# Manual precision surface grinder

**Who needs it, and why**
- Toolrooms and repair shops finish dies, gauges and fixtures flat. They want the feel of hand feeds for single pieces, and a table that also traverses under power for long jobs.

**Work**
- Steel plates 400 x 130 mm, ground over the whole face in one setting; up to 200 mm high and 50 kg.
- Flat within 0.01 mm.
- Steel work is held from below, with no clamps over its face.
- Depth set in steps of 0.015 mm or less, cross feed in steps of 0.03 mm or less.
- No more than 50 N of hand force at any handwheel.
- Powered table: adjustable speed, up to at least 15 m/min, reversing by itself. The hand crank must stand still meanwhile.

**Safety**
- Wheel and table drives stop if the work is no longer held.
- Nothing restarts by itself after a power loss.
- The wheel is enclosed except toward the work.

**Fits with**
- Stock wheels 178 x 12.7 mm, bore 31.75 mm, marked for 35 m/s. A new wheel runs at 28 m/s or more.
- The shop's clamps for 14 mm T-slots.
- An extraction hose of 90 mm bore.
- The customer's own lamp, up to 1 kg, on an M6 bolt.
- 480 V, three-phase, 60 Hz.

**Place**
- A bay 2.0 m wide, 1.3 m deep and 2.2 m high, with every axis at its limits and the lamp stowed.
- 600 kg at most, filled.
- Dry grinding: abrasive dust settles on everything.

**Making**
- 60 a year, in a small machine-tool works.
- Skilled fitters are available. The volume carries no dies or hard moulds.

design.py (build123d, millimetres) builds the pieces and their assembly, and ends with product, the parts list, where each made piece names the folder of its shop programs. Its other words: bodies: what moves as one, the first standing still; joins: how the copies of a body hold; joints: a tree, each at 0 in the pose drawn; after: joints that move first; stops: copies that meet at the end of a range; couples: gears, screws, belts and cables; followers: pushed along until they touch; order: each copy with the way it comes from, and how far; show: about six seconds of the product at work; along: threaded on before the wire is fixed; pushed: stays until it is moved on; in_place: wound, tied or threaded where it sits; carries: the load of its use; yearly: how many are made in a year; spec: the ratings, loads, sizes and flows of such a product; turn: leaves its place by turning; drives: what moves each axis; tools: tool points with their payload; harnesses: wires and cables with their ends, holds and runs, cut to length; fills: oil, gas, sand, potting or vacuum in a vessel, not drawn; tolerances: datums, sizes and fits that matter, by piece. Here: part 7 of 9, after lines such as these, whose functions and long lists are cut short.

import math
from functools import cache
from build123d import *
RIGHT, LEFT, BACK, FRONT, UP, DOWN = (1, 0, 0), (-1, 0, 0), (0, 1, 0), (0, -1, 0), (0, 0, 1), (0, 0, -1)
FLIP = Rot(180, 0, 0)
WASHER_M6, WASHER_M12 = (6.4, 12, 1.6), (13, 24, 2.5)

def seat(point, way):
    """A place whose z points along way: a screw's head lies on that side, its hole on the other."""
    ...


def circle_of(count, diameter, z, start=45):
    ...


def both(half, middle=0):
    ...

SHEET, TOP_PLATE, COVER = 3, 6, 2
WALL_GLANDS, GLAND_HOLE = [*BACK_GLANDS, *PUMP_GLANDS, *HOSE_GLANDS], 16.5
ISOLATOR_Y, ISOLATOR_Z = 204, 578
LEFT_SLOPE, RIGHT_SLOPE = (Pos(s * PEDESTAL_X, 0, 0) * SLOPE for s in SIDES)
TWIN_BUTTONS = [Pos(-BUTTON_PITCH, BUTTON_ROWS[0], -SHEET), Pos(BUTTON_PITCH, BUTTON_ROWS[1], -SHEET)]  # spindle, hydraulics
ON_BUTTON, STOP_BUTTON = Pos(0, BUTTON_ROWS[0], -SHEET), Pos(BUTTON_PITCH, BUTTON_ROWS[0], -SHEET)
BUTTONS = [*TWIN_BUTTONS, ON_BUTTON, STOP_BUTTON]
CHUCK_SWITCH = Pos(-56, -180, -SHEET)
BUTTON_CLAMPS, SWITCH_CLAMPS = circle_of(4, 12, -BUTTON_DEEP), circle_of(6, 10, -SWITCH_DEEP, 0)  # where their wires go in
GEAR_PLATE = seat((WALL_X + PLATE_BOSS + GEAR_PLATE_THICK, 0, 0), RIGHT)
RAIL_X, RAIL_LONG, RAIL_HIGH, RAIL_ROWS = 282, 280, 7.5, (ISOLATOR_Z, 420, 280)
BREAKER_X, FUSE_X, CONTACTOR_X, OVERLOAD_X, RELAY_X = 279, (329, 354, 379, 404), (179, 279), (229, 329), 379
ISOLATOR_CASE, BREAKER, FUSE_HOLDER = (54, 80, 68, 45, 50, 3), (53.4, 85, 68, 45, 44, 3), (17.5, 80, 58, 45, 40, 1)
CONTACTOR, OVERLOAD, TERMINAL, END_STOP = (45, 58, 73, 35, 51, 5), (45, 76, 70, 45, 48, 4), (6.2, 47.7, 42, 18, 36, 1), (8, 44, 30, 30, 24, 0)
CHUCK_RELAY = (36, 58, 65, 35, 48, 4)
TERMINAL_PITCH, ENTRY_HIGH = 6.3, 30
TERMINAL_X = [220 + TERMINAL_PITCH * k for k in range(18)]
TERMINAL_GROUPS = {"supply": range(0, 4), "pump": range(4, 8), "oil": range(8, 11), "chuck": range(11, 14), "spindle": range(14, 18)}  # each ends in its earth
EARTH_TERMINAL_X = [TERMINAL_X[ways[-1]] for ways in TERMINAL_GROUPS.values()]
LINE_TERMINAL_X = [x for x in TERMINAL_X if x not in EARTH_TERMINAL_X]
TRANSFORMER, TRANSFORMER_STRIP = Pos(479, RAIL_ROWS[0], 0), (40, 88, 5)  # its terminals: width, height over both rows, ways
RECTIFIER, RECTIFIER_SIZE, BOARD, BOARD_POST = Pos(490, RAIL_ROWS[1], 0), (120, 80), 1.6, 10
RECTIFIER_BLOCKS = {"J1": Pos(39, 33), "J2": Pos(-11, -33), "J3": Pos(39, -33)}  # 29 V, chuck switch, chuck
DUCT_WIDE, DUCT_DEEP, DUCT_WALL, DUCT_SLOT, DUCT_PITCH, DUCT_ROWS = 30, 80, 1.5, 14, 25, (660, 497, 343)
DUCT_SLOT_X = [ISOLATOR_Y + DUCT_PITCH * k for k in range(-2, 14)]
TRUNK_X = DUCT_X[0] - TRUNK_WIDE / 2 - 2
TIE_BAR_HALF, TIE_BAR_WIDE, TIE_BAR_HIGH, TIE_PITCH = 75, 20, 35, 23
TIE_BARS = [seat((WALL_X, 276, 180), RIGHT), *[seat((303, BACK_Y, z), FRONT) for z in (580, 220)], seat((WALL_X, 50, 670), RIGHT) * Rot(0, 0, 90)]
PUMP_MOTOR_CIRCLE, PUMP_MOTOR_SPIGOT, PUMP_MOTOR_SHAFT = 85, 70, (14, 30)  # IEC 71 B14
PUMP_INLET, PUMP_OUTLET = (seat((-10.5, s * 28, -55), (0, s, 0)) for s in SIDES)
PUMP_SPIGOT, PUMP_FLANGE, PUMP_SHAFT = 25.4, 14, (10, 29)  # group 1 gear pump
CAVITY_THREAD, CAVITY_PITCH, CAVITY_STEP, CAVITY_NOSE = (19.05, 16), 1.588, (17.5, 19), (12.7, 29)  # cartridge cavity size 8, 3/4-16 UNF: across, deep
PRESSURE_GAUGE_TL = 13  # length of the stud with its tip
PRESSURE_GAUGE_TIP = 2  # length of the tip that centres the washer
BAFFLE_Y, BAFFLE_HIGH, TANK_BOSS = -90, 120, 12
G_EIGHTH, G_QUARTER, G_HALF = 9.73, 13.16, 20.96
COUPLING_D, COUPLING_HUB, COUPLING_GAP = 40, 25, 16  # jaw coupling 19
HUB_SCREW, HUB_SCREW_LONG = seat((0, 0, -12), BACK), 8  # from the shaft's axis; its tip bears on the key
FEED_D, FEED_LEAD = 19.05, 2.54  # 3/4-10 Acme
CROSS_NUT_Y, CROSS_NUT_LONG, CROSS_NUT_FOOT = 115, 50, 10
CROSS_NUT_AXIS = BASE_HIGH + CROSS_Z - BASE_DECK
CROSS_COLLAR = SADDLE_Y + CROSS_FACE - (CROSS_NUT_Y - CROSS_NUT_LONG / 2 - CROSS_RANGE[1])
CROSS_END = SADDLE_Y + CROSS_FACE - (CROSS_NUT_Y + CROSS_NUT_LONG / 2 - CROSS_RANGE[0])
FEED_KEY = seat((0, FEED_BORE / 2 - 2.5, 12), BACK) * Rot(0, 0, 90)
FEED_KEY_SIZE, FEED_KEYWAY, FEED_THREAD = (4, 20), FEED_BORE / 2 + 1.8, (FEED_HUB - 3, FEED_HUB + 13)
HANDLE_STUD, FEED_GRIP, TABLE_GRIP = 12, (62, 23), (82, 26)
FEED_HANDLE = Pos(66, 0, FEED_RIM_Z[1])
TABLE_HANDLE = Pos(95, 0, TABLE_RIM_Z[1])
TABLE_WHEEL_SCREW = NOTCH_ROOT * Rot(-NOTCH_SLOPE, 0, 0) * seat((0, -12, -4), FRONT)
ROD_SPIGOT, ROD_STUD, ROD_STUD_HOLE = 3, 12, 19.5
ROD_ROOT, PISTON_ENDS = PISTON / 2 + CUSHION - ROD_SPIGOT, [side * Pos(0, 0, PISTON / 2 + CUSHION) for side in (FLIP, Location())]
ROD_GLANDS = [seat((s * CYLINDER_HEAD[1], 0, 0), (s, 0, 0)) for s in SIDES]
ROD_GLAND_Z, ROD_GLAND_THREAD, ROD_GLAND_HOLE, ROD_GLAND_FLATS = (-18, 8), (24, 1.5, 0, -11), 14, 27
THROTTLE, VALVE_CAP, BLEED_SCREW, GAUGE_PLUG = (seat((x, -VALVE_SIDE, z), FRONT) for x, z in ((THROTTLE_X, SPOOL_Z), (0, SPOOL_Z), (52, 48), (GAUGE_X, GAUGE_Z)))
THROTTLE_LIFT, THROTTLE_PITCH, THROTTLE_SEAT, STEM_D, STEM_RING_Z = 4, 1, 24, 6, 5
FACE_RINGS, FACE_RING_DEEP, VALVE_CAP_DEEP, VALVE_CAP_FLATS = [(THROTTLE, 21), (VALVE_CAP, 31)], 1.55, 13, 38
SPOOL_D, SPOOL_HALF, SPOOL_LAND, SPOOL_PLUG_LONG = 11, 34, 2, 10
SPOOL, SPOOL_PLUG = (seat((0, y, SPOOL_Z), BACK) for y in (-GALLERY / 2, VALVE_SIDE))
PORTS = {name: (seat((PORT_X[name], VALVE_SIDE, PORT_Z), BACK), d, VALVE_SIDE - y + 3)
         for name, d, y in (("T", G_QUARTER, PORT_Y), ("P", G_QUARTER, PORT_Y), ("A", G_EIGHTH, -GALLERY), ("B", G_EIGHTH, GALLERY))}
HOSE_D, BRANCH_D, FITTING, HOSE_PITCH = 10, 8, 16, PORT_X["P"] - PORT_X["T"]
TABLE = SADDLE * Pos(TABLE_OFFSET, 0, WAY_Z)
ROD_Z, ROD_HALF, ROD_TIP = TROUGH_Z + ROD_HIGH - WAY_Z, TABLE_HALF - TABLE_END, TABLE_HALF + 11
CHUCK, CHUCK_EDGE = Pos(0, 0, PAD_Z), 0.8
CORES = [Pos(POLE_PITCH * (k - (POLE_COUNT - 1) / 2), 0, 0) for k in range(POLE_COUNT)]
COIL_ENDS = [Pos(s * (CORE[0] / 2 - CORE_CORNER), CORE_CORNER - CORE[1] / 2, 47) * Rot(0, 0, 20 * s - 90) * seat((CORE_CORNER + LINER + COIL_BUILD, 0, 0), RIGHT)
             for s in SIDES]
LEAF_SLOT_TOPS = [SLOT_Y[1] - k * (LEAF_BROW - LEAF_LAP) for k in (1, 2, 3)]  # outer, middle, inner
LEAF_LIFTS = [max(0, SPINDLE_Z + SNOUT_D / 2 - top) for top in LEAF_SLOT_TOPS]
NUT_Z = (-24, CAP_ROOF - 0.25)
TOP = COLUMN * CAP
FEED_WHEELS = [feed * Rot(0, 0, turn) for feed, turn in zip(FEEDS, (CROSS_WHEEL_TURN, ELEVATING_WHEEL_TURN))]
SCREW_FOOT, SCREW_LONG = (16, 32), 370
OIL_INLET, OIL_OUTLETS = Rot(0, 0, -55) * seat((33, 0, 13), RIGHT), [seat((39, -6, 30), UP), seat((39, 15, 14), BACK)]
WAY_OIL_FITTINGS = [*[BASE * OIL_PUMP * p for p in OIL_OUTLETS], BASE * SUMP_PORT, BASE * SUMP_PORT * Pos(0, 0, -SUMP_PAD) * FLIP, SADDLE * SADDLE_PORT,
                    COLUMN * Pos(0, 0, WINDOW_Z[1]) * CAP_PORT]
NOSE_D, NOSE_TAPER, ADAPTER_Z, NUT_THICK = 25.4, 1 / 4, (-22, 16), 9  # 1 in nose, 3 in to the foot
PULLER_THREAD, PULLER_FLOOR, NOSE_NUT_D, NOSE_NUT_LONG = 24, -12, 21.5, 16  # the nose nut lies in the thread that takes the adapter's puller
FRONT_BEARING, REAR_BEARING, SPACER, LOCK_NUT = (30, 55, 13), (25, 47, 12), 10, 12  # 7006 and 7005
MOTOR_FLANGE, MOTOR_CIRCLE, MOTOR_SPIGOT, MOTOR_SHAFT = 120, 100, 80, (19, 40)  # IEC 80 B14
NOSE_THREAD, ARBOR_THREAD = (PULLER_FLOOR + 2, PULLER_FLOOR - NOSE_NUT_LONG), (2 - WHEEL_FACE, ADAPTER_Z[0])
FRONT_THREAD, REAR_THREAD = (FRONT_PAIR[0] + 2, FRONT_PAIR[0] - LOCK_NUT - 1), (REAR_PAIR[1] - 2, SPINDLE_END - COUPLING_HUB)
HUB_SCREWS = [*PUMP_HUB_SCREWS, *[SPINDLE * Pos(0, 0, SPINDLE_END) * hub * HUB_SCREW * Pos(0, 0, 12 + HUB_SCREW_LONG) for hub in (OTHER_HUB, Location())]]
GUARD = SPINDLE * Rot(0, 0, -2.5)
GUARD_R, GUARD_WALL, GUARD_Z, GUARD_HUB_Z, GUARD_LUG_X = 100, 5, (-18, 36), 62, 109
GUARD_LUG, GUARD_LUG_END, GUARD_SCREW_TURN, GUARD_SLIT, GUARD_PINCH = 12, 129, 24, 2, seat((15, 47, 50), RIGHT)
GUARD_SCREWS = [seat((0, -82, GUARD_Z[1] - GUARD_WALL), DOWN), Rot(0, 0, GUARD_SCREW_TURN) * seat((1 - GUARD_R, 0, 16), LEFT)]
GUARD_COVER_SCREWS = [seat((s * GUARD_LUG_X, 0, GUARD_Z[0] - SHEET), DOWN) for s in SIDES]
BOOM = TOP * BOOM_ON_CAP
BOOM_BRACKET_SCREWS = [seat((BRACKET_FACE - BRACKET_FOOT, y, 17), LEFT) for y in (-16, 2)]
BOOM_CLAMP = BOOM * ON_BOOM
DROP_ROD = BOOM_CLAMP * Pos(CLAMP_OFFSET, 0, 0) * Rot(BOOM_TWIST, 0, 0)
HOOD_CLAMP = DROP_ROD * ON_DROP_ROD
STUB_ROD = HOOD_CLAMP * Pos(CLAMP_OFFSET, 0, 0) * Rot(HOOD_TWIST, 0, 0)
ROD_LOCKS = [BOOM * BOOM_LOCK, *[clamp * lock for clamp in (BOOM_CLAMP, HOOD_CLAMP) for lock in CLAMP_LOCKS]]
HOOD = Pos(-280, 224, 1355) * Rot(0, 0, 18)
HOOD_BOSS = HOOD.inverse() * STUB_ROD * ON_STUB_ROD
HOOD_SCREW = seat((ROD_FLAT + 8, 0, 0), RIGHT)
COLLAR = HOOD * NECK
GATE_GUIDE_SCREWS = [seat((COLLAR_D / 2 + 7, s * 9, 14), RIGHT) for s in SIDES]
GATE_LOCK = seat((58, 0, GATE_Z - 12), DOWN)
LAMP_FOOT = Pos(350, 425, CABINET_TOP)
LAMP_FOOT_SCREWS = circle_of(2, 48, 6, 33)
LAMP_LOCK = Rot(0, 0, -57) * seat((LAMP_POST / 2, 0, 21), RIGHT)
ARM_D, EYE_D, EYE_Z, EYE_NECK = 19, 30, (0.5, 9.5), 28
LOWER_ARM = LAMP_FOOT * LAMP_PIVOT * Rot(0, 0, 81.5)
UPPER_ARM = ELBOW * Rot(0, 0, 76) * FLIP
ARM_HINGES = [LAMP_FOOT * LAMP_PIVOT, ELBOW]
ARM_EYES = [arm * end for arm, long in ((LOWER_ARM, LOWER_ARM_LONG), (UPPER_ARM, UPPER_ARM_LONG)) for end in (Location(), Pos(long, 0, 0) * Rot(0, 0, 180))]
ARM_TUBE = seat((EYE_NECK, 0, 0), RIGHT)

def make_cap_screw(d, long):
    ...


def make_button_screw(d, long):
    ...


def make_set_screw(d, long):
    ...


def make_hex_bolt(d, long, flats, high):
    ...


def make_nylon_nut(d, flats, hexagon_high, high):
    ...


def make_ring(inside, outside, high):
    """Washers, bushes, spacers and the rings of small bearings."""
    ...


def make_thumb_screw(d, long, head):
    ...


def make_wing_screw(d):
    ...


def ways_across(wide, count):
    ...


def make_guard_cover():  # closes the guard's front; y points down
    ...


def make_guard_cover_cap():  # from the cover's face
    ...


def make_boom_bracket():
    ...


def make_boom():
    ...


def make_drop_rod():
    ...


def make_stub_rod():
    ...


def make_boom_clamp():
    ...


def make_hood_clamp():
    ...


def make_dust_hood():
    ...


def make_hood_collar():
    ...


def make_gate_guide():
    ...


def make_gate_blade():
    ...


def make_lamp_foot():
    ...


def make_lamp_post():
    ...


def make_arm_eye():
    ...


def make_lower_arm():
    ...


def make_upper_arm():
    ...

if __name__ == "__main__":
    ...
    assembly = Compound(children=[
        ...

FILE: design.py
        GUARD * GUARD_PINCH * make_cap_screw(6, 25),  # Guard pinch screw-1
        *[GUARD * p * make_button_screw(6, 6) for p in GUARD_SCREWS],  # Guard screw
        GUARD * make_guard_cover(),  # Guard cover-1
        GUARD * Pos(0, 0, GUARD_Z[0] - SHEET) * FLIP * make_guard_cover_cap(),  # Guard cover cap-1
        *[GUARD * p * make_button_screw(6, 12) for p in GUARD_COVER_SCREWS],  # Guard cover screw

        # dust hood
        TOP * make_boom_bracket(),  # Boom bracket-1
        *[TOP * p * make_cap_screw(6, 20) for p in BOOM_BRACKET_SCREWS],  # Boom bracket screw
        BOOM * make_boom(),  # Boom-1
        BOOM_CLAMP * make_boom_clamp(),  # Boom clamp-1
        DROP_ROD * make_drop_rod(),  # Drop rod-1
        HOOD_CLAMP * make_hood_clamp(),  # Hood clamp-1
        STUB_ROD * make_stub_rod(),  # Stub rod-1
        *[p * make_wing_screw(5) for p in ROD_LOCKS],  # Rod lock
        HOOD * make_dust_hood(),  # Dust hood-1
        HOOD * HOOD_BOSS * HOOD_SCREW * make_set_screw(6, 8),  # Hood screw-1
        COLLAR * make_hood_collar(),  # Hood collar-1
        COLLAR * make_gate_guide(),  # Gate guide-1
        *[COLLAR * p * make_button_screw(5, 16) for p in GATE_GUIDE_SCREWS],  # Gate guide screw
        COLLAR * make_gate_blade(),  # Gate blade-1
        COLLAR * GATE_LOCK * make_thumb_screw(5, 12, 10),  # Gate lock-1

        # lamp arm
        LAMP_FOOT * make_lamp_foot(),  # Lamp foot-1
        *[LAMP_FOOT * p * make_button_screw(6, 12) for p in LAMP_FOOT_SCREWS],  # Lamp foot screw
        LAMP_FOOT * LAMP_LOCK * Pos(0, 0, 12) * make_thumb_screw(6, 12, 20),  # Lamp post screw-1
        LAMP_FOOT * make_lamp_post(),  # Lamp post-1
        *[p * make_arm_eye() for p in ARM_EYES],  # Arm eye
        LOWER_ARM * ARM_TUBE * make_lower_arm(),  # Lower arm-1
        UPPER_ARM * ARM_TUBE * make_upper_arm(),  # Upper arm-1
        *[p * Pos(0, 0, -EYE_Z[0]) * make_ring(6.2, 28, 2 * EYE_Z[0]) for p in ARM_HINGES],  # Friction washer
        *[p * Pos(0, 0, -EYE_Z[1]) * FLIP * make_hex_bolt(6, 30, 10, 4) for p in ARM_HINGES],  # Arm bolt
        *[p * Pos(0, 0, EYE_Z[1]) * make_ring(*WASHER_M6) for p in ARM_HINGES],  # Arm washer
        *[p * Pos(0, 0, EYE_Z[1] + WASHER_M6[2]) * make_nylon_nut(6, 10, 5.2, 7) for p in ARM_HINGES],  # Arm nut
    ])


# ================================================================ product
PITCHES = {3: 0.5, 4: 0.7, 5: 0.8, 6: 1, 8: 1.25, 10: 1.5, 12: 1.75, 16: 2, G_EIGHTH: 0.907, G_QUARTER: 1.337, G_HALF: 1.814}
GREY, CREAM, BROWN = "#cbc9ba paint", "#ddd6c0 paint", "#6e4030 paint"
STEEL, BRIGHT, C45, ALLOY, IRON, BRONZE = "mild steel S235", "free-cutting steel 11SMnPb30", "steel C45", "alloy steel 42CrMo4", "cast iron", "phosphor bronze"
CAST_ALUMINIUM, ALUMINIUM, ALUMINIUM_SHEET = "aluminium A356", "aluminium 6061-T6", "aluminium 5052-H32"
HARDENED, BLACKENED = "hardened steel, 60 HRC", "blackened steel"


def at(place, *offset):
    return [round(v, 3) for v in (place * Pos(*offset or (0, 0, 0))).position]


def along(place, way=UP, long=1):
    return [round(long * v, 5) for v in (place * Pos(way)).position - place.position]


def copies(count, *names):
    return [f"{name}-{k + 1}" for name in names for k in range(count)]


def one(*names):
    return copies(1, *names)


def thread(male, d, zs, pitch=None, place=Location(), **hand):
    return {"male": male, "d": d, "pitch": pitch or PITCHES[d], "from": at(place, 0, 0, zs[0]), "to": at(place, 0, 0, zs[1]), **hand}


def made(material, finish, *names, **more):
    return {name: {"folder": name.lower().replace(" ", "_"), "material": material, "finish": finish, **more} for name in names}


def standard(size, *names, **more):
    return {name: {"bought": size, **more} for name in names}


def locked(size, *names, **more):
    """Screws that turn with their piece, or are short and shaken."""
    return standard(f"{size} with locking patch", *names, **more)


def unit(sold_as, material, finish, grams, **more):
    """A bought unit; grams gives the mass of each of its pieces."""
    return {name: {"bought": sold_as, "material": material, "finish": finish, "grams": g, **more} for name, g in grams.items()}


def panel_nut(name, d, pitch, high, grams):
    return unit(f"brass panel nut M{d} x {pitch}, {high} high", "brass", "nickel", {name: grams}, threads=[thread(False, d, (0, high), pitch)])


def coupling_hub(shaft, key_top, grams):
    return unit(f"hub for jaw coupling 19, 40 x 25, bore {shaft}, with keyway, tapped M5", "steel", "steel", grams,
                threads=[thread(False, 5, (COUPLING_D / 2, key_top), place=HUB_SCREW)])


def joined(how, piece, *others):
    return [[other, piece, how] for other in others]


def joint(kind, name, on, place, span=None, way=UP, **more):
    """A joint that moves the body of the same name."""
    return {"name": name, "type": kind, "on": on, "moves": name, "at": at(place), "axis": along(place, way), **({"range": list(span)} if span else {}), **more}


def stop(name, value, *between):
    return {"joint": name, "at": value, "between": list(between)}


def put(what, way, travel, place=Location()):
    return {"put": what if isinstance(what, list) else [what], "from": along(place, way), "travel": travel}


def lead(what, *path):
    return {"put": what if isinstance(what, list) else [what], "path": [list(move) for move in path]}


def group(name, first, *steps):
    return {"group": name, "steps": [{"put": first if isinstance(first, list) else [first]}, *steps]}


def feed_wheel(k):
    """What turns with the cross (1) or the elevating (2) handwheel."""
    return [f"{name}-{k}" for name in ("Feed handwheel", "Handwheel key", "Handwheel nut", "Feed handle", "Dial", "Dial clamp",
                                       "Dial screw")] + [f"Feed bearing inner ring-{2 * k - j}" for j in (1, 0)]


def bearing(name, k):
    return [f"{name} bearing {ring} ring-{k}" for ring in ("outer", "inner")]

def hub_screw(k):
    return put(f"Hub screw-{k}", UP, 70, HUB_SCREWS[k - 1])


def feed_steps(k):
    wheel = FEED_WHEELS[k - 1]
    return [*[put(bearing("Feed", 2 * k - j), UP, 70, wheel) for j in (1, 0)], put(f"Handwheel key-{k}", UP, 40, wheel * FEED_KEY),
            put(f"Bearing retainer-{k}", UP, 50, wheel), put([f"Retainer screw-{3 * k - j}" for j in range(3)], UP, 50, wheel),
            group(f"handwheel {k}", f"Feed handwheel-{k}", put(f"Dial-{k}", DOWN, 30, wheel), put(f"Dial screw-{k}", UP, 40, wheel),
                  put(f"Dial clamp-{k}", DOWN, 20, wheel), put(f"Feed handle-{k}", UP, 30, wheel)),
            put(f"@handwheel {k}", UP, 60, wheel), put(f"Handwheel nut-{k}", UP, 80, wheel)]


def cylinder_steps(k, side):
    """A head, and then what seals it, slide on over the rod."""
    out = ROD_GLANDS[k - 1]
    return [group(f"cylinder head {k}", f"{side} cylinder head-1", put(f"Cylinder plug-{k}", BACK, 20), put(f"Branch fitting-{k + 2}", DOWN, 20, out)),
            group(f"rod gland {k}", f"Rod gland-{k}", put(f"Rod wiper-{k}", UP, 20, out)),
            *[put(name, UP, 400, out) for name in (f"@cylinder head {k}", f"Rod seal-{k}", f"@rod gland {k}")]]


def fitting(piece, place, long=FITTING):
    return {"on": piece, "by": "fitting", "at": at(place, 0, 0, long), "out": along(place), "fitted_in_place": True}


def way_oil(k):
    return fitting(f"Way oil fitting-{k}", WAY_OIL_FITTINGS[k - 1])


def gland(k, way):
    return {"by": f"Wall gland-{k}", "at": at(WALL_GLANDS[k - 1], 0, 0, 10), "along": list(way)}


def hose(name, after, d, start, end, *run, **holds):
    return {"name": name, "after": after, "ends": {"start": start, "end": end}, "holds": holds, "runs": [["start", *run, "end"]],
            "cables": [{"kind": "heavy-wall PA12 oil hose for 25 bar at 60 C", "d": d, "from": "start", "to": "end"}]}


def on_plate(x, y, z=ENTRY_HIGH):
    return at(GEAR_PLATE, x, y, z)


def clamp_row(copy, xs, y, side, pins):
    """Ferrules in a row of screw terminals that opens upward (1) or downward (-1)."""
    return {"on": copy, "by": "ferrule", "at": on_plate(sum(xs) / len(xs), y), "out": [0, 0, side], "row": list(BACK),
            "pins": {pin: on_plate(x, y) for pin, x in zip(pins, xs)}}


def unit_rows(name, copy, x, row, size, upper, lower):
    xs = [x + way for way in ways_across(size[0], size[-1])]
    return {f"{name} {word}": clamp_row(copy, xs, RAIL_ROWS[row] + side * size[1] / 2, side, pins.split()) for word, side, pins in (("top", 1, upper), ("foot", -1, lower))}


def terminals(name, side):
    """The ends at a group of terminals: the cabinet's wires come from above (1), the cable from below (-1)."""
    xs = [TERMINAL_X[k] for k in TERMINAL_GROUPS[name]]
    return {f"{name} {pin}": clamp_row(TERMINAL_ROW[TERMINAL_X.index(x)], [x], RAIL_ROWS[2] + side * TERMINAL[1] / 2, side, "1")
            for pin, x in zip([*"123"[:len(xs) - 1], "PE"], xs)}


def behind_panel(copy, place, clamps, pins):
    place = RIGHT_SLOPE * place
    return {"on": copy, "by": "ferrule", "at": at(place, 0, 0, clamps[0].position.Z), "out": along(place, DOWN),
            "pins": {pin: at(place * clamp) for pin, clamp in zip(pins.split(), clamps)}}


def lug(copy, place, out, size=5):
    return {"on": copy, "by": f"ring M{size}", "at": at(place), "out": list(out), "row": along(place)}


def duct_tree(ends):
    """Breakouts and runs of the ducts: each row of terminals is reached through the slot in front of it."""
    holds, runs = {}, []
    for k, y in enumerate(DUCT_ROWS):
        taps, last = {}, f"trunk {k + 1}"
        for name, (x, level) in ends.items():
            if abs(level - y) < 60:
                slot_x = min(DUCT_SLOT_X, key=lambda other: abs(other - x))
                taps.setdefault(slot_x, []).append([on_plate(slot_x, y + math.copysign(DUCT_WIDE / 2 + 6, level - y)), name])
        holds[last] = {"at": on_plate(TRUNK_X, y), "along": list(UP)}
        for x in sorted(taps):
            here, point = f"duct {k + 1} at {x}", on_plate(x, y)
            if x == max(taps) and len(taps[x]) == 1:
                runs.append({"via": [last, 0, point, *taps[x][0]], "in": f"Duct-{k + 1}"})
            else:
                holds[here] = {"at": point, "along": list(BACK)}
                runs += [{"via": [last, 0, here], "in": f"Duct-{k + 1}"}, *[{"via": [here, 0, *tap], "dressed": True} for tap in taps[x]]]
            last = here
    return holds, runs


def chain(net, kind, amps, *pins):
    """A net that is looped from terminal to terminal."""
    return [[net, a, b, kind, amps] for a, b in zip(pins, pins[1:])]


def field_cable(title, name, after, kind, d, start, nets, amps, *run, **holds):
    """A cable that is tied under its terminals, where its jacket ends; the earth core is left longest."""
    tie, ends = tied(1, list(TERMINAL_GROUPS).index(name) - 2, d, UP), terminals(name, -1)
    colours = ["brown", "black", "grey"] if len(nets) == 3 else ["brown", "blue"]
    cores = list(enumerate([*[(net, colour, amps) for net, colour in zip(nets, colours)], ("PE", "green-yellow", 0)], 1))
    return {"name": title, "after": after,
            "ends": {"start": start, "strip": {"by": "strip", "at": at(Pos(tie["at"]), 0, 0, 20), "along": list(UP)}, **ends},
            "holds": {**holds, "tie": tie},
            "runs": [["start", *run, "tie", 20, "strip"], *[{"via": [end, 0, "strip"], "dressed": True} for end in list(ends)[:-1]], ["strip", 58, f"{name} PE"]],
            "cables": [{"kind": kind, "d": d, "from": "start", "to": "strip", "cores": [[net, str(k), str(k), colour, load] for k, (net, colour, load) in cores]}],
            "wires": [[net, f"strip.{k}", f"{end}.1", f"{kind.split()[0][2:]} mm2 {colour}", load] for end, (k, (net, colour, load)) in zip(ends, cores)]}


def with_tails(harness, **tails):
    """The cable's jacket also ends at its start, and its cores go on to ends (end, length, points on the way)."""
    for k, ((name, (end, *way)), (net, _, _, *wire)) in enumerate(zip(tails.items(), harness["wires"][:]), 1):
        harness["ends"][name] = end
        harness["runs"].append(["start", *way, name])
        harness["wires"].append([net, f"start.{k}", f"{name}.1", *wire])
    return harness


def coil_end(k, side):
    """The left (0) or right (1) end of a coil's winding."""
    place = CORES[k - 1] * COIL_ENDS[side]
    return {"on": f"Chuck coil-{k}", "by": "solder", "at": at(TABLE * CHUCK * place), "out": along(place)}


def tied(k, bridge, d, way=DOWN):
    return {"tie": f"Tie bar-{k}", "at": at(TIE_BARS[k - 1], bridge * TIE_PITCH, 0, TIE_BAR_HIGH + d / 2), "along": list(way)}


LEAVES = [(f"{face} {kind.lower()} leaf", f"{kind} leaf-{k + 1}", top, lift) for k, face in enumerate(("front", "rear"))
          for kind, top, lift in zip(("Outer", "Middle", "Inner"), LEAF_SLOT_TOPS, LEAF_LIFTS)]
KEYS = {"spindle start": ("Start key-1", "Twin button-1", BUTTONS[0]), "spindle stop": ("Stop key-1", "Twin button-1", BUTTONS[0]),
        "pump start": ("Start key-2", "Twin button-2", BUTTONS[1]),
        "pump stop": ("Stop key-2", "Twin button-2", BUTTONS[1]), "control on": ("Control key-1", "Control button-1", ON_BUTTON),
        "master stop": ("Master stop key-1", "Master stop button-1", STOP_BUTTON)}
SPINDLE_MOTOR = "three-phase motor IEC 80 B14, 480 V 1100 W 3450 rpm, smooth frame, balanced G1"
PUMP_DRIVE = "three-phase motor IEC 71 B14, 480 V 370 W 1700 rpm"
SPIDER = "spider for jaw coupling 19, 98 Shore A, 17 N m"
BONDED_SEAL = "bonded seal M6, 6.7 x 11 x 1, nitrile, 400 bar"
TWIN_BUTTON = "twin push button, square, 22 hole, 1 NO + 1 NC, 240 V 6 A"
ISOLATOR_SWITCH = "isolator switch, 3 poles, 600 V 16 A, for rail 35, with extension shaft"
DOOR_HANDLE = "door-coupling rotary handle for an isolator, lockable"
CAM_LATCH = "quarter-turn cam latch, slotted, hole 10, grip 6"
BUTTON_THREAD = [thread(True, 22, (0, -14), 1)]
PRESSURE_GAUGE = "pressure gauge 63, 0 to 25 bar, G1/4 below"  # set in with thread sealant
DOOR_SWING = 180
OUT_LEFT, OUT_RIGHT = (-360, 0, 0), (360, 0, 0)
TERMINAL_ROW = [f"Terminal-{LINE_TERMINAL_X.index(x) + 1}" if x in LINE_TERMINAL_X else f"Earth terminal-{EARTH_TERMINAL_X.index(x) + 1}" for x in TERMINAL_X]
POWER, CONTROL, NEUTRAL, DIRECT, EARTH = "1.5 mm2 black 600 V", "0.75 mm2 red", "0.75 mm2 white", "0.75 mm2 blue", "2.5 mm2 green-yellow"
MOTOR_CABLE, LIGHT_CABLE, TRAILING_CABLE = "4x1.5 grey oil-resistant flex cable 600 V", "3x0.75 oil-resistant flex cable", "3x0.75 PUR drag chain flex cable"
CHUCK_AMPS = 2.6  # with cold coils, and the supply 10% high
FUSE_HOLDERS = [*copies(len(FUSE_X) - 1, "Fuse holder"), "Chuck fuse holder-1"]
GEAR_ENDS = {
    **unit_rows("Q0", "Isolator-1", ISOLATOR_Y, 0, ISOLATOR_CASE, "1 3 5", "2 4 6"),
    **unit_rows("Q1", "Breaker-1", BREAKER_X, 0, BREAKER, "1 3 5", "2 4 6"),
    **{name: end for k, x in enumerate(FUSE_X) for name, end in unit_rows(f"F{k + 1}", FUSE_HOLDERS[k], x, 0, FUSE_HOLDER, "1", "2").items()},
    **unit_rows("T1", "Transformer-1", TRANSFORMER.position.X, 0, TRANSFORMER_STRIP, "H1 H2 H3 H4", "X1 X3 X2 X2B PE"),
    **{name: end for k, (copy, x) in enumerate(zip(["Control relay-1", *copies(2, "Contactor")], (RELAY_X, *CONTACTOR_X)))
       for name, end in unit_rows(f"K{k}", copy, x, 1, CONTACTOR, "1 3 5 13 A1", "2 4 6 14 A2").items()},
    **{name: end for k, x in enumerate(OVERLOAD_X) for name, end in unit_rows(f"B{k + 1}", f"Overload relay-{k + 1}", x, 1, OVERLOAD, "1 3 5 95", "2 4 6 96").items()},
    **{name: end for cable in TERMINAL_GROUPS for name, end in terminals(cable, 1).items()},
    "K3": unit_rows("K3", "Chuck relay-1", RELAY_X, 2, CHUCK_RELAY, "A2 A1 13 14", "")["K3 top"],
}
DUCT_HOLDS, DUCT_RUNS = duct_tree({**{name: end["at"][1:] for name, end in GEAR_ENDS.items()},
                                   **{ref: at(RECTIFIER * place)[:2] for ref, place in RECTIFIER_BLOCKS.items()}})
PANEL_ENDS = {
    "S0": behind_panel("Master stop button-1", STOP_BUTTON, BUTTON_CLAMPS, "11 12"),
    "S1": behind_panel("Twin button-1", TWIN_BUTTONS[0], BUTTON_CLAMPS, "11 12 13 14"),
    "S2": behind_panel("Twin button-2", TWIN_BUTTONS[1], BUTTON_CLAMPS, "11 12 13 14"),
    "S3": behind_panel("Control button-1", ON_BUTTON, BUTTON_CLAMPS, "13 14"),
    "S4": behind_panel("Chuck switch-1", CHUCK_SWITCH, SWITCH_CLAMPS, "11 12 14 21 22 24"),
}
PANEL_FORKS = [at(RIGHT_SLOPE, x, -115, -95) for x in (-105, -40, 35)]

product = {
    "name": "Precision surface grinder 6 x 18 in",
    "yearly": 60,
    "pieces": {
        # cabinet
        **made(STEEL, GREY, "Back panel", "Left side", "Right side", "Left wall", "Right wall", "Left front", "Right front", "Knee panel", "Left floor", "Right floor",
               "Top plate", "Bolting bar", "Foot pad", "Side cover",
               "Door frame", "Door", "Door rib", "Plate boss", "Tie bar"),
        **made("foam", "black rubber", "Door seal"),
        **made(ALUMINIUM_SHEET, "white paint", "Warning plate"),
        **made(ALUMINIUM_SHEET, "aluminium", "Oval plate", "Button panel"),
        **unit("levelling foot M16 x 50, base 60, 8 kN", "steel", "zinc steel", {"Levelling foot": 210}, threads=[thread(True, 16, (13, 50))]),
        **unit("piano hinge 40 x 1.5, 680 long, steel, holes every 160", "mild steel", GREY, {"Hinge fixed leaf": 290, "Hinge door leaf": 205}),
        **unit(CAM_LATCH, "zinc", "chrome", {"Latch body": 4}, threads=[thread(True, 10, (0, -6), 1)]),
        **unit(CAM_LATCH, "zinc", "chrome", {"Latch spindle": 2.5, "Latch cam": 3.5}),
        **panel_nut("Latch nut", 10, 1, 3, 2),
        **unit(DOOR_HANDLE, "aluminium", "#6a685e paint", {"Isolator bezel": 160}, threads=[thread(True, 30, (0, -10), 1.5)]),
        **unit(DOOR_HANDLE, "aluminium", "#57554d paint", {"Isolator handle": 160}),
        **panel_nut("Isolator nut", 30, 1.5, 6, 20),
        **panel_nut("Gland nut", 16, 1.5, 5, 9),
        **unit("push-in rubber blanking plug for a 28 mm hole, head 32, 6 mm wall", "NBR rubber", "black rubber", {"Blanking plug": 6}),
        **standard("ISO4032 M16", "Foot nut"),
        **standard("GLAND M16", "Chuck gland", "Wall gland"),
        **standard("GLAND M12", "Small gland"),
        **panel_nut("Small gland nut", 12, 1.5, 5, 6),
        **unit("earthing weld stud M5 x 12, flange 13 x 2", "mild steel", "copper", {"Earth stud": 3.9}, threads=[thread(True, 5, (1, 12))]),
        **standard("STUD M5x12", "Panel stud"),
        **standard("ISO4032 M5", "Earth nut"),
        **unit("toothed lock washer DIN 6798 A M5", "spring steel", "zinc steel", {"Earth washer": 0.25}),
        # controls and switchgear
        **made(STEEL, "zinc steel", "Mounting plate"),
        "Rectifier board": {"folder": "rectifier_board", "material": "FR4", "finish": "green plastic"},
        **unit(TWIN_BUTTON, "PA6", "#77736a plastic", {"Twin button": 45}, threads=BUTTON_THREAD),
        **unit(TWIN_BUTTON, "PA6", "black plastic", {"Start key": 3}),
        **unit(TWIN_BUTTON, "PA6", "#c8382c plastic", {"Stop key": 3}),
        **unit("push button, square, 22 hole, 1 NO, 240 V 6 A", "PA6", "#77736a plastic", {"Control button": 40}, threads=BUTTON_THREAD),
        **unit("push button, square, 22 hole, 1 NO, 240 V 6 A", "PA6", "black plastic", {"Control key": 6}),
        **unit("stop push button, square, 22 hole, 1 NC, 240 V 6 A", "PA6", "#77736a plastic", {"Master stop button": 40}, threads=BUTTON_THREAD),
        **unit("stop push button, square, 22 hole, 1 NC, 240 V 6 A", "PA6", "#c8382c plastic", {"Master stop key": 6}),
        **unit("rotary switch, hold - off - release, 2 poles, 16 hole, 30 V DC 6 A", "PA6", "black plastic", {"Chuck switch": 20},
               threads=[thread(True, 16, (0, -10), 1)]),
        **unit("rotary switch, hold - off - release, 2 poles, 16 hole, 30 V DC 6 A", "PA6", "#5a4030 plastic", {"Chuck switch knob": 5}),
        **panel_nut("Button nut", 22, 1, 6, 12),
        **panel_nut("Chuck switch nut", 16, 1, 4, 5),
        **unit(f"top-hat rail 35 x 7.5, {RAIL_LONG} long", "steel", "zinc steel", {"DIN rail": 105}),
        **unit(ISOLATOR_SWITCH, "PA6-GF30", "light grey plastic", {"Isolator": 190}),
        **unit(ISOLATOR_SWITCH, "steel", "zinc steel", {"Isolator shaft": 85}),
        **unit("circuit breaker, 3 poles, 480 V D6, for rail 35", "PA6-GF30", "light grey plastic", {"Breaker": 330}),
        **unit("fuse holder with fuse 10 x 38, 600 V 1.6 A time-lag, for rail 35", "PA6-GF30", "light grey plastic", {"Fuse holder": 60}),
        **unit("fuse holder with fuse 10 x 38, 600 V 3.5 A time-lag, for rail 35", "PA6-GF30", "light grey plastic", {"Chuck fuse holder": 60}),
        **unit("contactor, 3 poles + 1 NO, 9 A, coil 115 V, for rail 35", "PA6-GF30", "dark grey plastic", {"Contactor": 230, "Control relay": 230}),
        **unit("thermal overload relay, 3 poles, 0.8 to 2.5 A, for rail 35", "PA6-GF30", "dark grey plastic", {"Overload relay": 160}),
        **unit("DC undercurrent relay, series coil 4 A, pulls in at 1.6 A, drops at 1.2 A, 1 NO 240 V 3 A, for rail 35", "PA6-GF30", "light grey plastic",
               {"Chuck relay": 130}),
        **unit("screw terminal 4 mm2, 800 V 32 A, for rail 35", "PA6", "grey plastic", {"Terminal": 8.7}),
        **unit("earth terminal 4 mm2, with a foot that clamps on rail 35", "PA6", "#8fb32e plastic", {"Earth terminal": 16}),
        **unit("end stop for rail 35", "PA6", "dark grey plastic", {"End stop": 9}),
        **unit("slotted wiring duct 30 x 80, 400 long", "PVC", "grey plastic", {"Duct": 90}),
        **unit("slotted wiring duct 40 x 80, 357 long", "PVC", "grey plastic", {"Trunk duct": 84}),
        **unit("lid for wiring duct 30, 400 long", "PVC", "grey plastic", {"Duct lid": 34}),
        **unit("lid for wiring duct 40, 357 long", "PVC", "grey plastic", {"Trunk lid": 38}),
        **unit("control transformer 480 V to 115 V, with a tap at 29 V 3 A, 160 VA", "steel", "dark grey paint", {"Transformer": 2300}),
        **unit("brass board standoff M3, 10 high, with stud", "brass", "brass", {"Board post": 2.2},
               threads=[thread(True, 3, (0, -6)), thread(False, 3, (BOARD_POST, 3))]),
        # hydraulics and way oil
        **made(STEEL, GREY, "Tank shell", "Tank end", "Tank lid", "Tank baffle"),
        **made(STEEL, GREY, "Tank boss", threads=[thread(False, G_HALF, (0, TANK_BOSS))]),
        **made("foam", "black rubber", "Tank gasket"),  # closed-cell NBR foam
        **unit("oil sight glass G1/2, with sealing ring", "aluminium", "aluminium", {"Level glass": 20}, threads=[thread(True, G_HALF, (0, -9))]),
        **unit("screw plug G1/2 DIN 908, with captive seal", "steel", "zinc steel", {"Tank drain plug": 39}, threads=[thread(True, G_HALF, (0, -10))]),
        **made(CAST_ALUMINIUM, "aluminium", "Bell housing"),
        **unit(PUMP_DRIVE, "aluminium", "#6d7a82 paint", {"Pump motor": 6230}, threads=[thread(False, 6, (0, 11), place=p) for p in circle_of(4, PUMP_MOTOR_CIRCLE, 0)]),
        **unit(PUMP_DRIVE, "steel", "steel", {"Pump motor shaft": 270}),
        **coupling_hub(PUMP_MOTOR_SHAFT[0], 9.3, {"Pump motor hub": 235}),
        **coupling_hub(PUMP_SHAFT[0], 6.2, {"Pump hub": 245}),
        **unit(SPIDER, "polyurethane rubber", "red plastic", {"Pump spider": 9.6}),
        **unit("hydraulic gear pump, group 1, 4.2 cm3", "aluminium", "aluminium", {"Gear pump": 1280},
               threads=[thread(False, G_HALF, (0, -14), place=PUMP_INLET), thread(False, G_QUARTER, (0, -12), place=PUMP_OUTLET)]),
        **unit("straight tube fitting G1/4 for 10 mm, 25 bar, with captive seal", "brass", "nickel", {"Pump fitting": 34, "Relief fitting": 34},
               threads=[thread(True, G_QUARTER, (0, -8))]),
        **unit("round push-in fitting G1/4 for 10 mm, hexagon inside, 30 bar, with captive seal", "brass", "nickel", {"Supply fitting": 30},
               threads=[thread(True, G_QUARTER, (0, -8))]),
        **unit("round push-in fitting G1/8 for 8 mm, hexagon inside, 30 bar, with captive seal", "brass", "nickel", {"Branch fitting": 17},
               threads=[thread(True, G_EIGHTH, (0, -8))]),
        **unit("push-in swivel elbow M5 for 4 mm, 30 bar, with captive seal", "brass", "nickel", {"Throw-out fitting": 7}, threads=[thread(True, 5, (0, -4))]),
        **unit("suction strainer G1/2, 125 micron, 10 l/min", "PA6", "zinc steel", {"Suction strainer": 35}, threads=[thread(True, G_HALF, (0, -12))]),
        **unit("hydraulic gear pump, group 1, 4.2 cm3", "steel", "steel", {"Gear pump shaft": 96}),
        **made(ALUMINIUM, "aluminium", "Relief block"),
        **unit("cartridge valve size 8, relief, 3/4-16 UNF, 20 L/min", "steel", "zinc steel", {"Relief valve": 160},  # set to 14 bar
               threads=[thread(True, CAVITY_THREAD[0], (-3, -13), CAVITY_PITCH)]),
        **unit("steel pipe nipple R1/4, 120 long", "steel", "steel", {"Spill pipe": 80}, threads=[thread(True, G_QUARTER, (0, -8))]),
        **unit(PRESSURE_GAUGE, "brass", "brass", {"Gauge stem": 38}, threads=[thread(True, G_QUARTER, (0, PRESSURE_GAUGE_TIP - PRESSURE_GAUGE_TL))]),
        **unit(PRESSURE_GAUGE, STEEL, "black paint", {"Gauge case": 77}),
        **unit(PRESSURE_GAUGE, "aluminium", "white paint", {"Gauge dial": 3.8}),
        **unit(PRESSURE_GAUGE, "aluminium", "black paint", {"Gauge pointer": 0.37}),
        **unit("return filter G1/2, 10 micron, 20 l/min, with return pipe", "steel", "black paint", {"Return filter": 750}, threads=[thread(True, G_HALF, (0, -12))]),
        **unit("filler breather G1/2", "PA6", "black plastic", {"Filler breather": 40}, threads=[thread(True, G_HALF, (0, -12))]),
        **unit("submersible oil pump 115 V 15 W, 0.5 l/min at 2 m, two outlets G1/8", "aluminium", "black paint", {"Way oil pump": 700},
               threads=[thread(False, G_EIGHTH, (0, -10), place=p) for p in (OIL_INLET, *OIL_OUTLETS)]),
        **unit("pleated suction filter on a G1/8 stem, 10 micron, 150 cm2", "steel", "zinc steel", {"Way oil filter": 70}, threads=[thread(True, G_EIGHTH, (0, -7))]),
        **unit("rubber grommet for a 20 mm hole, 20 x 6, 10 mm wall", "NBR rubber", "black rubber", {"Rib grommet": 5.5}),
        **unit("push-in rubber grommet for a 20 mm hole, 20 x 8, 6 mm wall", "NBR rubber", "black rubber", {"Top grommet": 3}),
        **unit("straight tube fitting G1/8 for 6 mm, with captive seal", "brass", "nickel", {"Way oil fitting": 17}, threads=[thread(True, G_EIGHTH, (0, -8))]),
        **unit("screw plug G1/4 DIN 908, with captive seal", "steel", "zinc steel", {"Sump drain plug": 17}, threads=[thread(True, G_QUARTER, (0, -10))]),
        **unit("P-clip 8, band 12, for M4", "steel", "zinc steel", {"Hose clip": 4}),
        **made("felt", "grey felt", "Vee wiper", "Flat wiper"),
        **made("galvanised steel DX51D", "zinc steel", "Vee wiper plate", "Flat wiper plate"),
        **made(STEEL, "steel", "Table cylinder"),
        **made(IRON, "steel", "Left cylinder head", threads=[thread(False, ROD_GLAND_THREAD[0], (0, -ROD_GLAND_HOLE), ROD_GLAND_THREAD[1], ROD_GLANDS[0])]),
        **made(IRON, "steel", "Right cylinder head", threads=[thread(False, ROD_GLAND_THREAD[0], (0, -ROD_GLAND_HOLE), ROD_GLAND_THREAD[1], ROD_GLANDS[1])]),
        **made(BRONZE, "bronze", "Rod gland", threads=[thread(True, ROD_GLAND_THREAD[0], ROD_GLAND_THREAD[2:], ROD_GLAND_THREAD[1])]),
        **made(IRON, "steel", "Piston", threads=[thread(False, 8, (-ROD_SPIGOT, -ROD_STUD_HOLE), place=p) for p in PISTON_ENDS]),  # with thread locker
        **made(C45, "chrome", "Piston rod", threads=[thread(True, 8, (ROD_ROOT, ROD_ROOT - ROD_STUD)), thread(True, 8, (ROD_HALF, ROD_TIP))]),
        **made(C45, "chrome", "Tail rod", threads=[thread(True, 8, (ROD_ROOT, ROD_ROOT - ROD_STUD))]),
        **unit("hydraulic rod seal 12 x 20 x 5, polyurethane u-cup, 400 bar", "polyurethane rubber", "blue plastic", {"Rod seal": 1}),
        **unit("rod wiper 12 x 18 x 4, NBR, to press in", "NBR rubber", "black rubber", {"Rod wiper": 0.7}),
        **standard("ORING 22x2", "Piston O-ring", material="NBR rubber"),
        **standard("ORING 29x2", "Cylinder O-ring", material="NBR rubber"),
        **standard("ORING 14.5x2", "Quill O-ring", material="NBR rubber"),
        **standard("ORING 17.5x2", "Sleeve O-ring", material="NBR rubber"),
        **standard("ORING 11.5x1.5", "Shaft O-ring", material="NBR rubber"),
        **unit("oil cup M10 x 1", "brass", "steel", {"Oil cup": 12}, threads=[thread(True, 10, (0, -8), 1)]),
        **unit("oil sight glass M16 x 1.5", "aluminium", "chrome", {"Sight glass": 9}, threads=[thread(True, 16, (0, -8), 1.5)]),
        **made("brass C260", "brass", "Oil spout"),
        # castings and covers
        **made(IRON, GREY, "Base", "Column", "Column cap", "Spindle housing"),
        **made(IRON, CREAM, "Saddle", "Table"),
        **made(STEEL, GREY, "Sump cover", "Column cover", "Spark shield", "Screw tube"),
        **made(CAST_ALUMINIUM, "#d8c9a4 paint", "Hose cover"),
        **made("spring steel", "#5b524d steel", "Outer leaf", "Middle leaf", "Inner leaf", "Snout leaf"),
        **made(ALUMINIUM_SHEET, "#26262a paint", "Name plate", "Legend plate"),
        **made(ALUMINIUM, GREY, "Tube plug"),
        **made(IRON, "ground steel", "Gib", "Keep plate"),
        # feeds
        **made(BRONZE, "bronze", "Cross nut", threads=[thread(False, FEED_D, both(CROSS_NUT_LONG / 2), FEED_LEAD, seat((0, 0, CROSS_NUT_AXIS), FRONT))]),
        **made(BRONZE, "bronze", "Elevating nut", threads=[thread(False, FEED_D, NUT_Z, FEED_LEAD)]),
        **made(ALLOY, "steel", "Cross screw", threads=[thread(True, FEED_D, (CROSS_END, CROSS_COLLAR), FEED_LEAD), thread(True, 10, FEED_THREAD),
                                                       thread(False, 8, (CROSS_END, CROSS_END + 15))]),
        **made(ALLOY, "steel", "Elevating screw", threads=[thread(True, FEED_D, (0, SCREW_LONG), FEED_LEAD)]),
        **made(ALLOY, "steel", "Elevating shaft", "Pinion shaft"),
        **made(C45, "steel", "Rack"),
        **made(BRIGHT, "steel", "Cross stop washer", "Bearing retainer", "Dial clamp"),
        **made(BRIGHT, GREY, "Pinion quill"),
        **made(BRONZE, "bronze", "Detent sleeve"),
        **made(CAST_ALUMINIUM, "aluminium", "Feed handwheel", threads=[thread(False, 8, (0, -14), place=FEED_HANDLE)]),
        **made(CAST_ALUMINIUM, "aluminium", "Table handwheel",
               threads=[thread(False, 8, (0, -14), place=TABLE_HANDLE), thread(False, 8, (4, -11), place=TABLE_WHEEL_SCREW)]),
        **made(BRIGHT, "steel", "Feed handle", "Table handle", threads=[thread(True, 8, (0, -HANDLE_STUD))]),  # set in with thread locker
        **made(ALUMINIUM, "aluminium", "Dial"),
        **standard("BEARING 6002 2RS", "Feed bearing outer ring", "Feed bearing inner ring"),
        **unit("single-direction thrust bearing 51106", "bearing steel 100Cr6", "ground steel", {"Thrust housing washer": 25.5, "Thrust shaft washer": 43.4}),
        **unit("sintered bronze bush 15 x 21 x 25", "sintered bronze", "bronze", {"Pinion bush": 28}),
        **unit("sintered bronze bush 12 x 16 x 20", "sintered bronze", "bronze", {"Tail bush": 11.6}),
        **unit("spring ball plunger M8, 16 long, 36 to 60 N, with locking patch", "mild steel", BLACKENED, {"Detent plunger": 4.8}, threads=[thread(True, 8, (16, 0))]),
        **unit("spring ball plunger M8, 16 long, 36 to 60 N, with locking patch", "hardened steel", "steel", {"Detent ball": 0.4}),
        **unit("drag screw M6, 12 long, with nylon tip", "steel", BLACKENED, {"Drag screw": 2}, threads=[thread(True, 6, (0, -10))]),
        **unit("parallel key DIN6885 A 4 x 4 x 20, steel C45", C45, "steel", {"Handwheel key": 2.4}),
        # valves
        **made(IRON, BROWN, "Valve block", threads=[thread(False, 20, (0, -13), 1.5, THROTTLE), thread(False, 30, (0, -VALVE_CAP_DEEP), 1.5, VALVE_CAP),
                                                    thread(False, G_QUARTER, (0, -SPOOL_PLUG_LONG), place=SPOOL_PLUG),
                                                    *[thread(False, d, (0, -10), place=p) for p, d, _ in PORTS.values()]]),
        **made(ALLOY, "ground steel", "Run plug", "Reversing plug", "Spool"),
        **made("rubber NBR", "black rubber", "Valve gasket"),
        **unit(BONDED_SEAL, "zinc steel", "zinc steel", {"Bleed seal ring": 0.32}),
        **unit(BONDED_SEAL, "NBR rubber", "black rubber", {"Bleed seal lip": 0.023}),
        **unit("hardened dowel pin 4 m6 x 12, steel, ISO 8734", HARDENED, "ground steel", {"Stop pin": 1.18}),
        **made("PA6", "black plastic", "Hose clamp"),
        **unit("socket screw plug G1/4, 10 long, with thread sealant", "steel", "zinc steel", {"Spool plug": 9},
               threads=[thread(True, G_QUARTER, (0, -SPOOL_PLUG_LONG))]),
        **standard("ORING 17x2", "Plug O-ring", material="NBR rubber"),
        **standard("ORING 4.5x1", "Needle O-ring", material="NBR rubber"),
        **standard("ORING 21x2", "Bonnet O-ring", material="NBR rubber"),
        **standard("ORING 31x2", "Valve cap O-ring", material="NBR rubber"),
        **standard("ORING 11x1.5", "Cap port O-ring", material="NBR rubber"),
        **made(BRIGHT, BLACKENED, "Valve gland", "Valve hub", "Reversing hub"),
        **made(ALLOY, BLACKENED, "Run lever", "Reversing finger", "Upper finger"),
        **made(BRIGHT, BLACKENED, "Throttle bonnet", threads=[thread(True, 20, (0, -12), 1.5), thread(False, 8, (-12, -1), THROTTLE_PITCH)]),
        **made(BRIGHT, "steel", "Throttle needle", threads=[thread(True, 8, (-2, -12), THROTTLE_PITCH)]),
        **made(BRIGHT, BLACKENED, "Valve cap", threads=[thread(True, 30, (0, -10), 1.5)]),
        **made(ALUMINIUM, "aluminium", "Throttle knob"),
        **unit("ball knob DIN 319 C25, M6, red", "phenolic plastic", "#6a2026 plastic", {"Ball knob": 10.8}, threads=[thread(False, 6, (0, 9))]),
        # table and chuck
        **made(C45, BLACKENED, "Dog rail", "Dog", "High dog", "Chuck clamp", "Back rail", "Rod bracket"),
        **unit("T-slot nut M6 for slot 8", "steel", BLACKENED, {"Dog nut": 8}, threads=[thread(False, 6, (3.5, -6))]),
        **unit("T-slot nut M12 for slot 14", "steel", BLACKENED, {"Clamp nut": 35}, threads=[thread(False, 12, (8, -8))]),
        **made(STEEL, BROWN, "Chuck body"),
        **made(STEEL, "#6b5646 paint", "Chuck top"),  # only its sides are painted, and its face is ground bare
        **made(STEEL, "#6b5646 steel", "Chuck pole"),
        **made("copper winding", "copper", "Chuck coil"),
        **made("insulation winding", "#d9c79a plastic", "Coil former"),
        **made("aramid paper", "#d9c79a plastic", "Floor liner"),
        **made("cast epoxy", "#5c4a3c plastic", "Coil potting", "Pole filler"),
        **made(ALUMINIUM_SHEET, "#d6b48c paint", "Chuck rating plate"),
        **unit("round-head grooved pin ISO 8746, 2.5 x 6", "steel", BLACKENED, {"Plate pin": 0.4}),
        **unit("toothed lock washer DIN 6798 A M4", "spring steel", "zinc steel", {"Chuck earth washer": 0.15}),
        # spindle
        **made(C45, "ground steel", "Spindle sleeve", "Front inner spacer", "Front outer spacer", "Rear inner spacer", "Rear outer spacer"),
        **made(C45, "steel", "Nose cap", "Motor flange"),
        **made(ALLOY, "ground steel", "Spindle",
               threads=[thread(True, 12, NOSE_THREAD, left=True), thread(True, FRONT_BEARING[0], FRONT_THREAD, 1.5), thread(True, REAR_BEARING[0], REAR_THREAD, 1.5)]),
        **made(ALLOY, "ground steel", "Wheel adapter",
               threads=[thread(True, 30, ARBOR_THREAD, 1.5, left=True), thread(False, PULLER_THREAD, (ADAPTER_Z[0], PULLER_FLOOR - 2.5), 1.5)]),
        **made(ALLOY, "bright steel", "Wheel nut", threads=[thread(False, 30, (0.5, NUT_THICK), 1.5, left=True)]),
        **made(ALLOY, BLACKENED, "Nose nut", threads=[thread(False, 12, (0, NOSE_NUT_LONG), left=True)]),
        **made(CAST_ALUMINIUM, "#a9a79e paint", "Wheel guard"),
        **made(STEEL, "#a9a79e paint", "Guard cover", "Guard cover cap"),
        **unit("angular contact bearing 7006, 30 x 55 x 13, 15 deg, P4, from a matched DB pair with light preload", "bearing steel 100Cr6", "ground steel",
               {"Front bearing outer ring": 50, "Front bearing inner ring": 61}),
        **unit("angular contact bearing 7005, 25 x 47 x 12, 15 deg, P4, from a matched DB pair with light preload", "bearing steel 100Cr6", "ground steel",
               {"Rear bearing outer ring": 35, "Rear bearing inner ring": 43}),
        **unit("precision lock nut M30 x 1.5, 45 x 12, radial screws", ALLOY, BLACKENED, {"Front lock nut": 78},
               threads=[thread(False, FRONT_BEARING[0], (0, LOCK_NUT), 1.5)]),
        **unit("precision lock nut M25 x 1.5, 38 x 12, radial screws", ALLOY, BLACKENED, {"Rear lock nut": 57},
               threads=[thread(False, REAR_BEARING[0], (0, LOCK_NUT), 1.5)]),
        **unit("parallel key DIN6885 A 6 x 6 x 20, steel C45", C45, "steel", {"Spindle key": 5.3}),
        **coupling_hub(MOTOR_SHAFT[0], 12.3, {"Spindle hub": 205, "Spindle motor hub": 205}),
        **unit(SPIDER, "polyurethane rubber", "red plastic", {"Spindle spider": 9.6}),
        **unit(SPINDLE_MOTOR, "steel", "#8d949a paint", {"Spindle motor": 11400}, threads=[thread(False, 6, (0, 12), place=p) for p in circle_of(4, MOTOR_CIRCLE, 0)]),
        **unit(SPINDLE_MOTOR, "steel", "steel", {"Spindle motor shaft": 600}),
        **unit("grinding wheel, white alumina 46 H, 12.7 wide, bore 31.75, 35 m/s, with blotters", "ceramic Al2O3", "#e6d6b8 paint", {"Grinding wheel": 410}),
        **unit("grinding wheel, white alumina 46 H, 12.7 wide, bore 31.75, 35 m/s, with blotters", "card", "#efe6d4 paint", {"Blotter": 1}),
        # hood and lamp arm
        **made(CAST_ALUMINIUM, "#7d7b70 paint", "Dust hood", "Gate guide"),
        **made(CAST_ALUMINIUM, "#4f3d31 paint", "Boom bracket"),
        **made(BRIGHT, "#4f3529 paint", "Boom", "Drop rod", "Stub rod", "Boom clamp", "Hood clamp"),
        **made(STEEL, "#65463a paint", "Hood collar"),
        **made("galvanised steel DX51D", "zinc steel", "Gate blade"),
        **made("structural steel S355", "#a8914e paint", "Lower arm", "Upper arm"),
        **made(BRIGHT, "#8d7d55 paint", "Arm eye", "Lamp foot", "Lamp post"),
        **unit("fibre friction washer 6.2 x 28 x 1", "phenolic plastic", "brown plastic", {"Friction washer": 0.8}),
        # hold-downs, screws, nuts and pins
        **made(BRONZE, "bronze", "Saddle keep"),
        **unit("four disc springs DIN 2093 A12.5, 12.5 x 6.2 x 0.7, in series: 4 high free, 660 N at 3.1", "spring steel", BLACKENED, {"Keep disc spring": 2}),
        **standard("ISO7380 M3x6", "Oval plate screw", "Board screw"),
        **standard("ISO7380 M4x8", "Duct screw", "Chuck earth screw"),
        **locked("ISO7380 M4x8", "Hinge screw", "Column cover screw", finish=GREY),
        **locked("ISO7380 M4x8", "Hose clip screw"),
        **locked("ISO7380 M4x12", "Retainer screw", "Wiper screw"),
        **standard("ISO7380 M5x8", "DIN rail screw", "Earth screw"),
        **locked("ISO7380 M5x8", "Side cover screw", "Transformer screw"),
        **locked("ISO7380 M5x10", "Panel screw", "Sump screw"),
        **locked("ISO7380 M5x12", "Hose cover screw"),
        **standard("ISO7380 M5x12", "Back rail screw"),
        **standard("ISO7380 M5x16", "Gate guide screw"),
        **locked("ISO7380 M6x6", "Guard screw"),
        **locked("ISO7380 M6x12", "Guard cover screw"),
        **standard("ISO7380 M6x12", "Lamp foot screw"),
        **standard("ISO4762 M4x12", "Valve gland screw", "Dog rail screw"),
        **standard("ISO4762 M4x16", "Nose cap screw"),
        **locked("ISO4762 M5x12", "Way oil pump screw"),
        **standard("ISO4762 M5x16", "Motor flange screw"),
        **standard("ISO4762 M5x25", "Gib screw"),
        **locked("ISO4762 M5x20", "Rack screw", "Rod bracket screw"),
        **standard("ISO4762 M5x30", "Hose clamp screw"),

        **locked("ISO4762 M6x12", "Mounting plate screw", "Tank screw"),
        **locked("ISO4762 M6x16", "Bell screw", "Lid screw"),
        **standard("ISO4762 M6x20", "Boom bracket screw", "Pump motor screw"),
        **standard("ISO4762 M6x25", "Pump screw", "Spindle motor screw", "Guard pinch screw", "Valve block screw"),
        **standard("ISO4762 M6x30", "Dog screw", "Saddle keep screw"),
        **standard("ISO4762 M6x50", "Cylinder screw"),
        **standard("ISO4762 M6x60", "Chuck screw", "Relief block screw"),
        **standard("ISO4762 M8x25", "Cross nut screw", "Keep screw"),
        **standard("ISO4762 M8x50", "Column cap screw"),
        **standard("ISO4762 M12x45", "Column bolt"),
        **standard("ISO4017 M6x30", "Arm bolt"),
        **locked("ISO4017 M8x16", "Cross stop bolt", "Shield bolt"),
        **standard("ISO4017 M12x40", "Base bolt"),
        **standard("ISO4017 M12x50", "Clamp bolt", finish=BLACKENED),
        **locked("ISO4026 M5x8", "Lever screw", "Hub screw"),
        **locked("ISO4026 M5x10", "Throttle knob screw"),
        **standard("ISO4026 M5x16", "Gib jack screw"),
        **standard("ISO4026 M6x6 with thread sealant", "Drilling plug", "Oilway plug", "Cylinder plug"),
        **locked("ISO4026 M6x6", "Cartridge screw"),
        **locked("ISO4026 M6x8", "Hood screw"),
        **standard("ISO4026 M8x8 with thread sealant", "Gauge plug"),
        **locked("ISO4026 M8x8", "Quill screw"),
        **locked("ISO4026 M8x12", "Table handwheel screw"),
        **standard("ISO7040 M6", "Arm nut"),
        **standard("ISO7040 M8", "Rod nut"),
        **standard("ISO7040 M10", "Handwheel nut"),
        **standard("CLINCH M4", "Hinge nut"),
        **standard("CLINCH M5", "Side cover nut", "Panel nut"),
        **standard("CLINCH M6", "Tank nut", "Lid nut"),
        **standard("ISO7089 M6", "Lid spacer", "Arm washer"),
        **standard("ISO7089 M12", "Base washer", "Clamp washer"),
        **standard("ISO2338 8x32", "Column dowel"),
        **standard("ISO2338 6x16", "Cylinder dowel"),
        **unit("hardened pull dowel 6 m6 x 28, steel, ISO 8735", HARDENED, "ground steel", {"Elevating screw pin": 5.4}),
        **unit("hardened pull dowel 6 m6 x 55, steel, ISO 8735", HARDENED, "ground steel", {"Cap dowel": 11.4}),
        **unit("knurled thumb screw M4 x 30, low, head 12", "steel", "steel", {"Dial screw": 6}, threads=[thread(True, 4, (0, -30))]),
        **unit("knurled thumb screw M6 x 10, low, head 16", "steel", "steel", {"Bleed screw": 8}, threads=[thread(True, 6, (0, -10))]),
        **unit("knurled thumb screw M6 x 12, low, head 20", "steel", "steel", {"Lamp post screw": 12}, threads=[thread(True, 6, (0, -12))]),
        **unit("wing screw M5 x 12, DIN 316", "steel", BLACKENED, {"Rod lock": 7}, threads=[thread(True, 5, (0, -12))]),
        **unit("knurled thumb screw M5 x 12, low, head 10", "steel", "steel", {"Gate lock": 4}, threads=[thread(True, 5, (0, -12))]),
    },
    "bodies": {
        "frame": one("Back panel", "Base", "Column"),
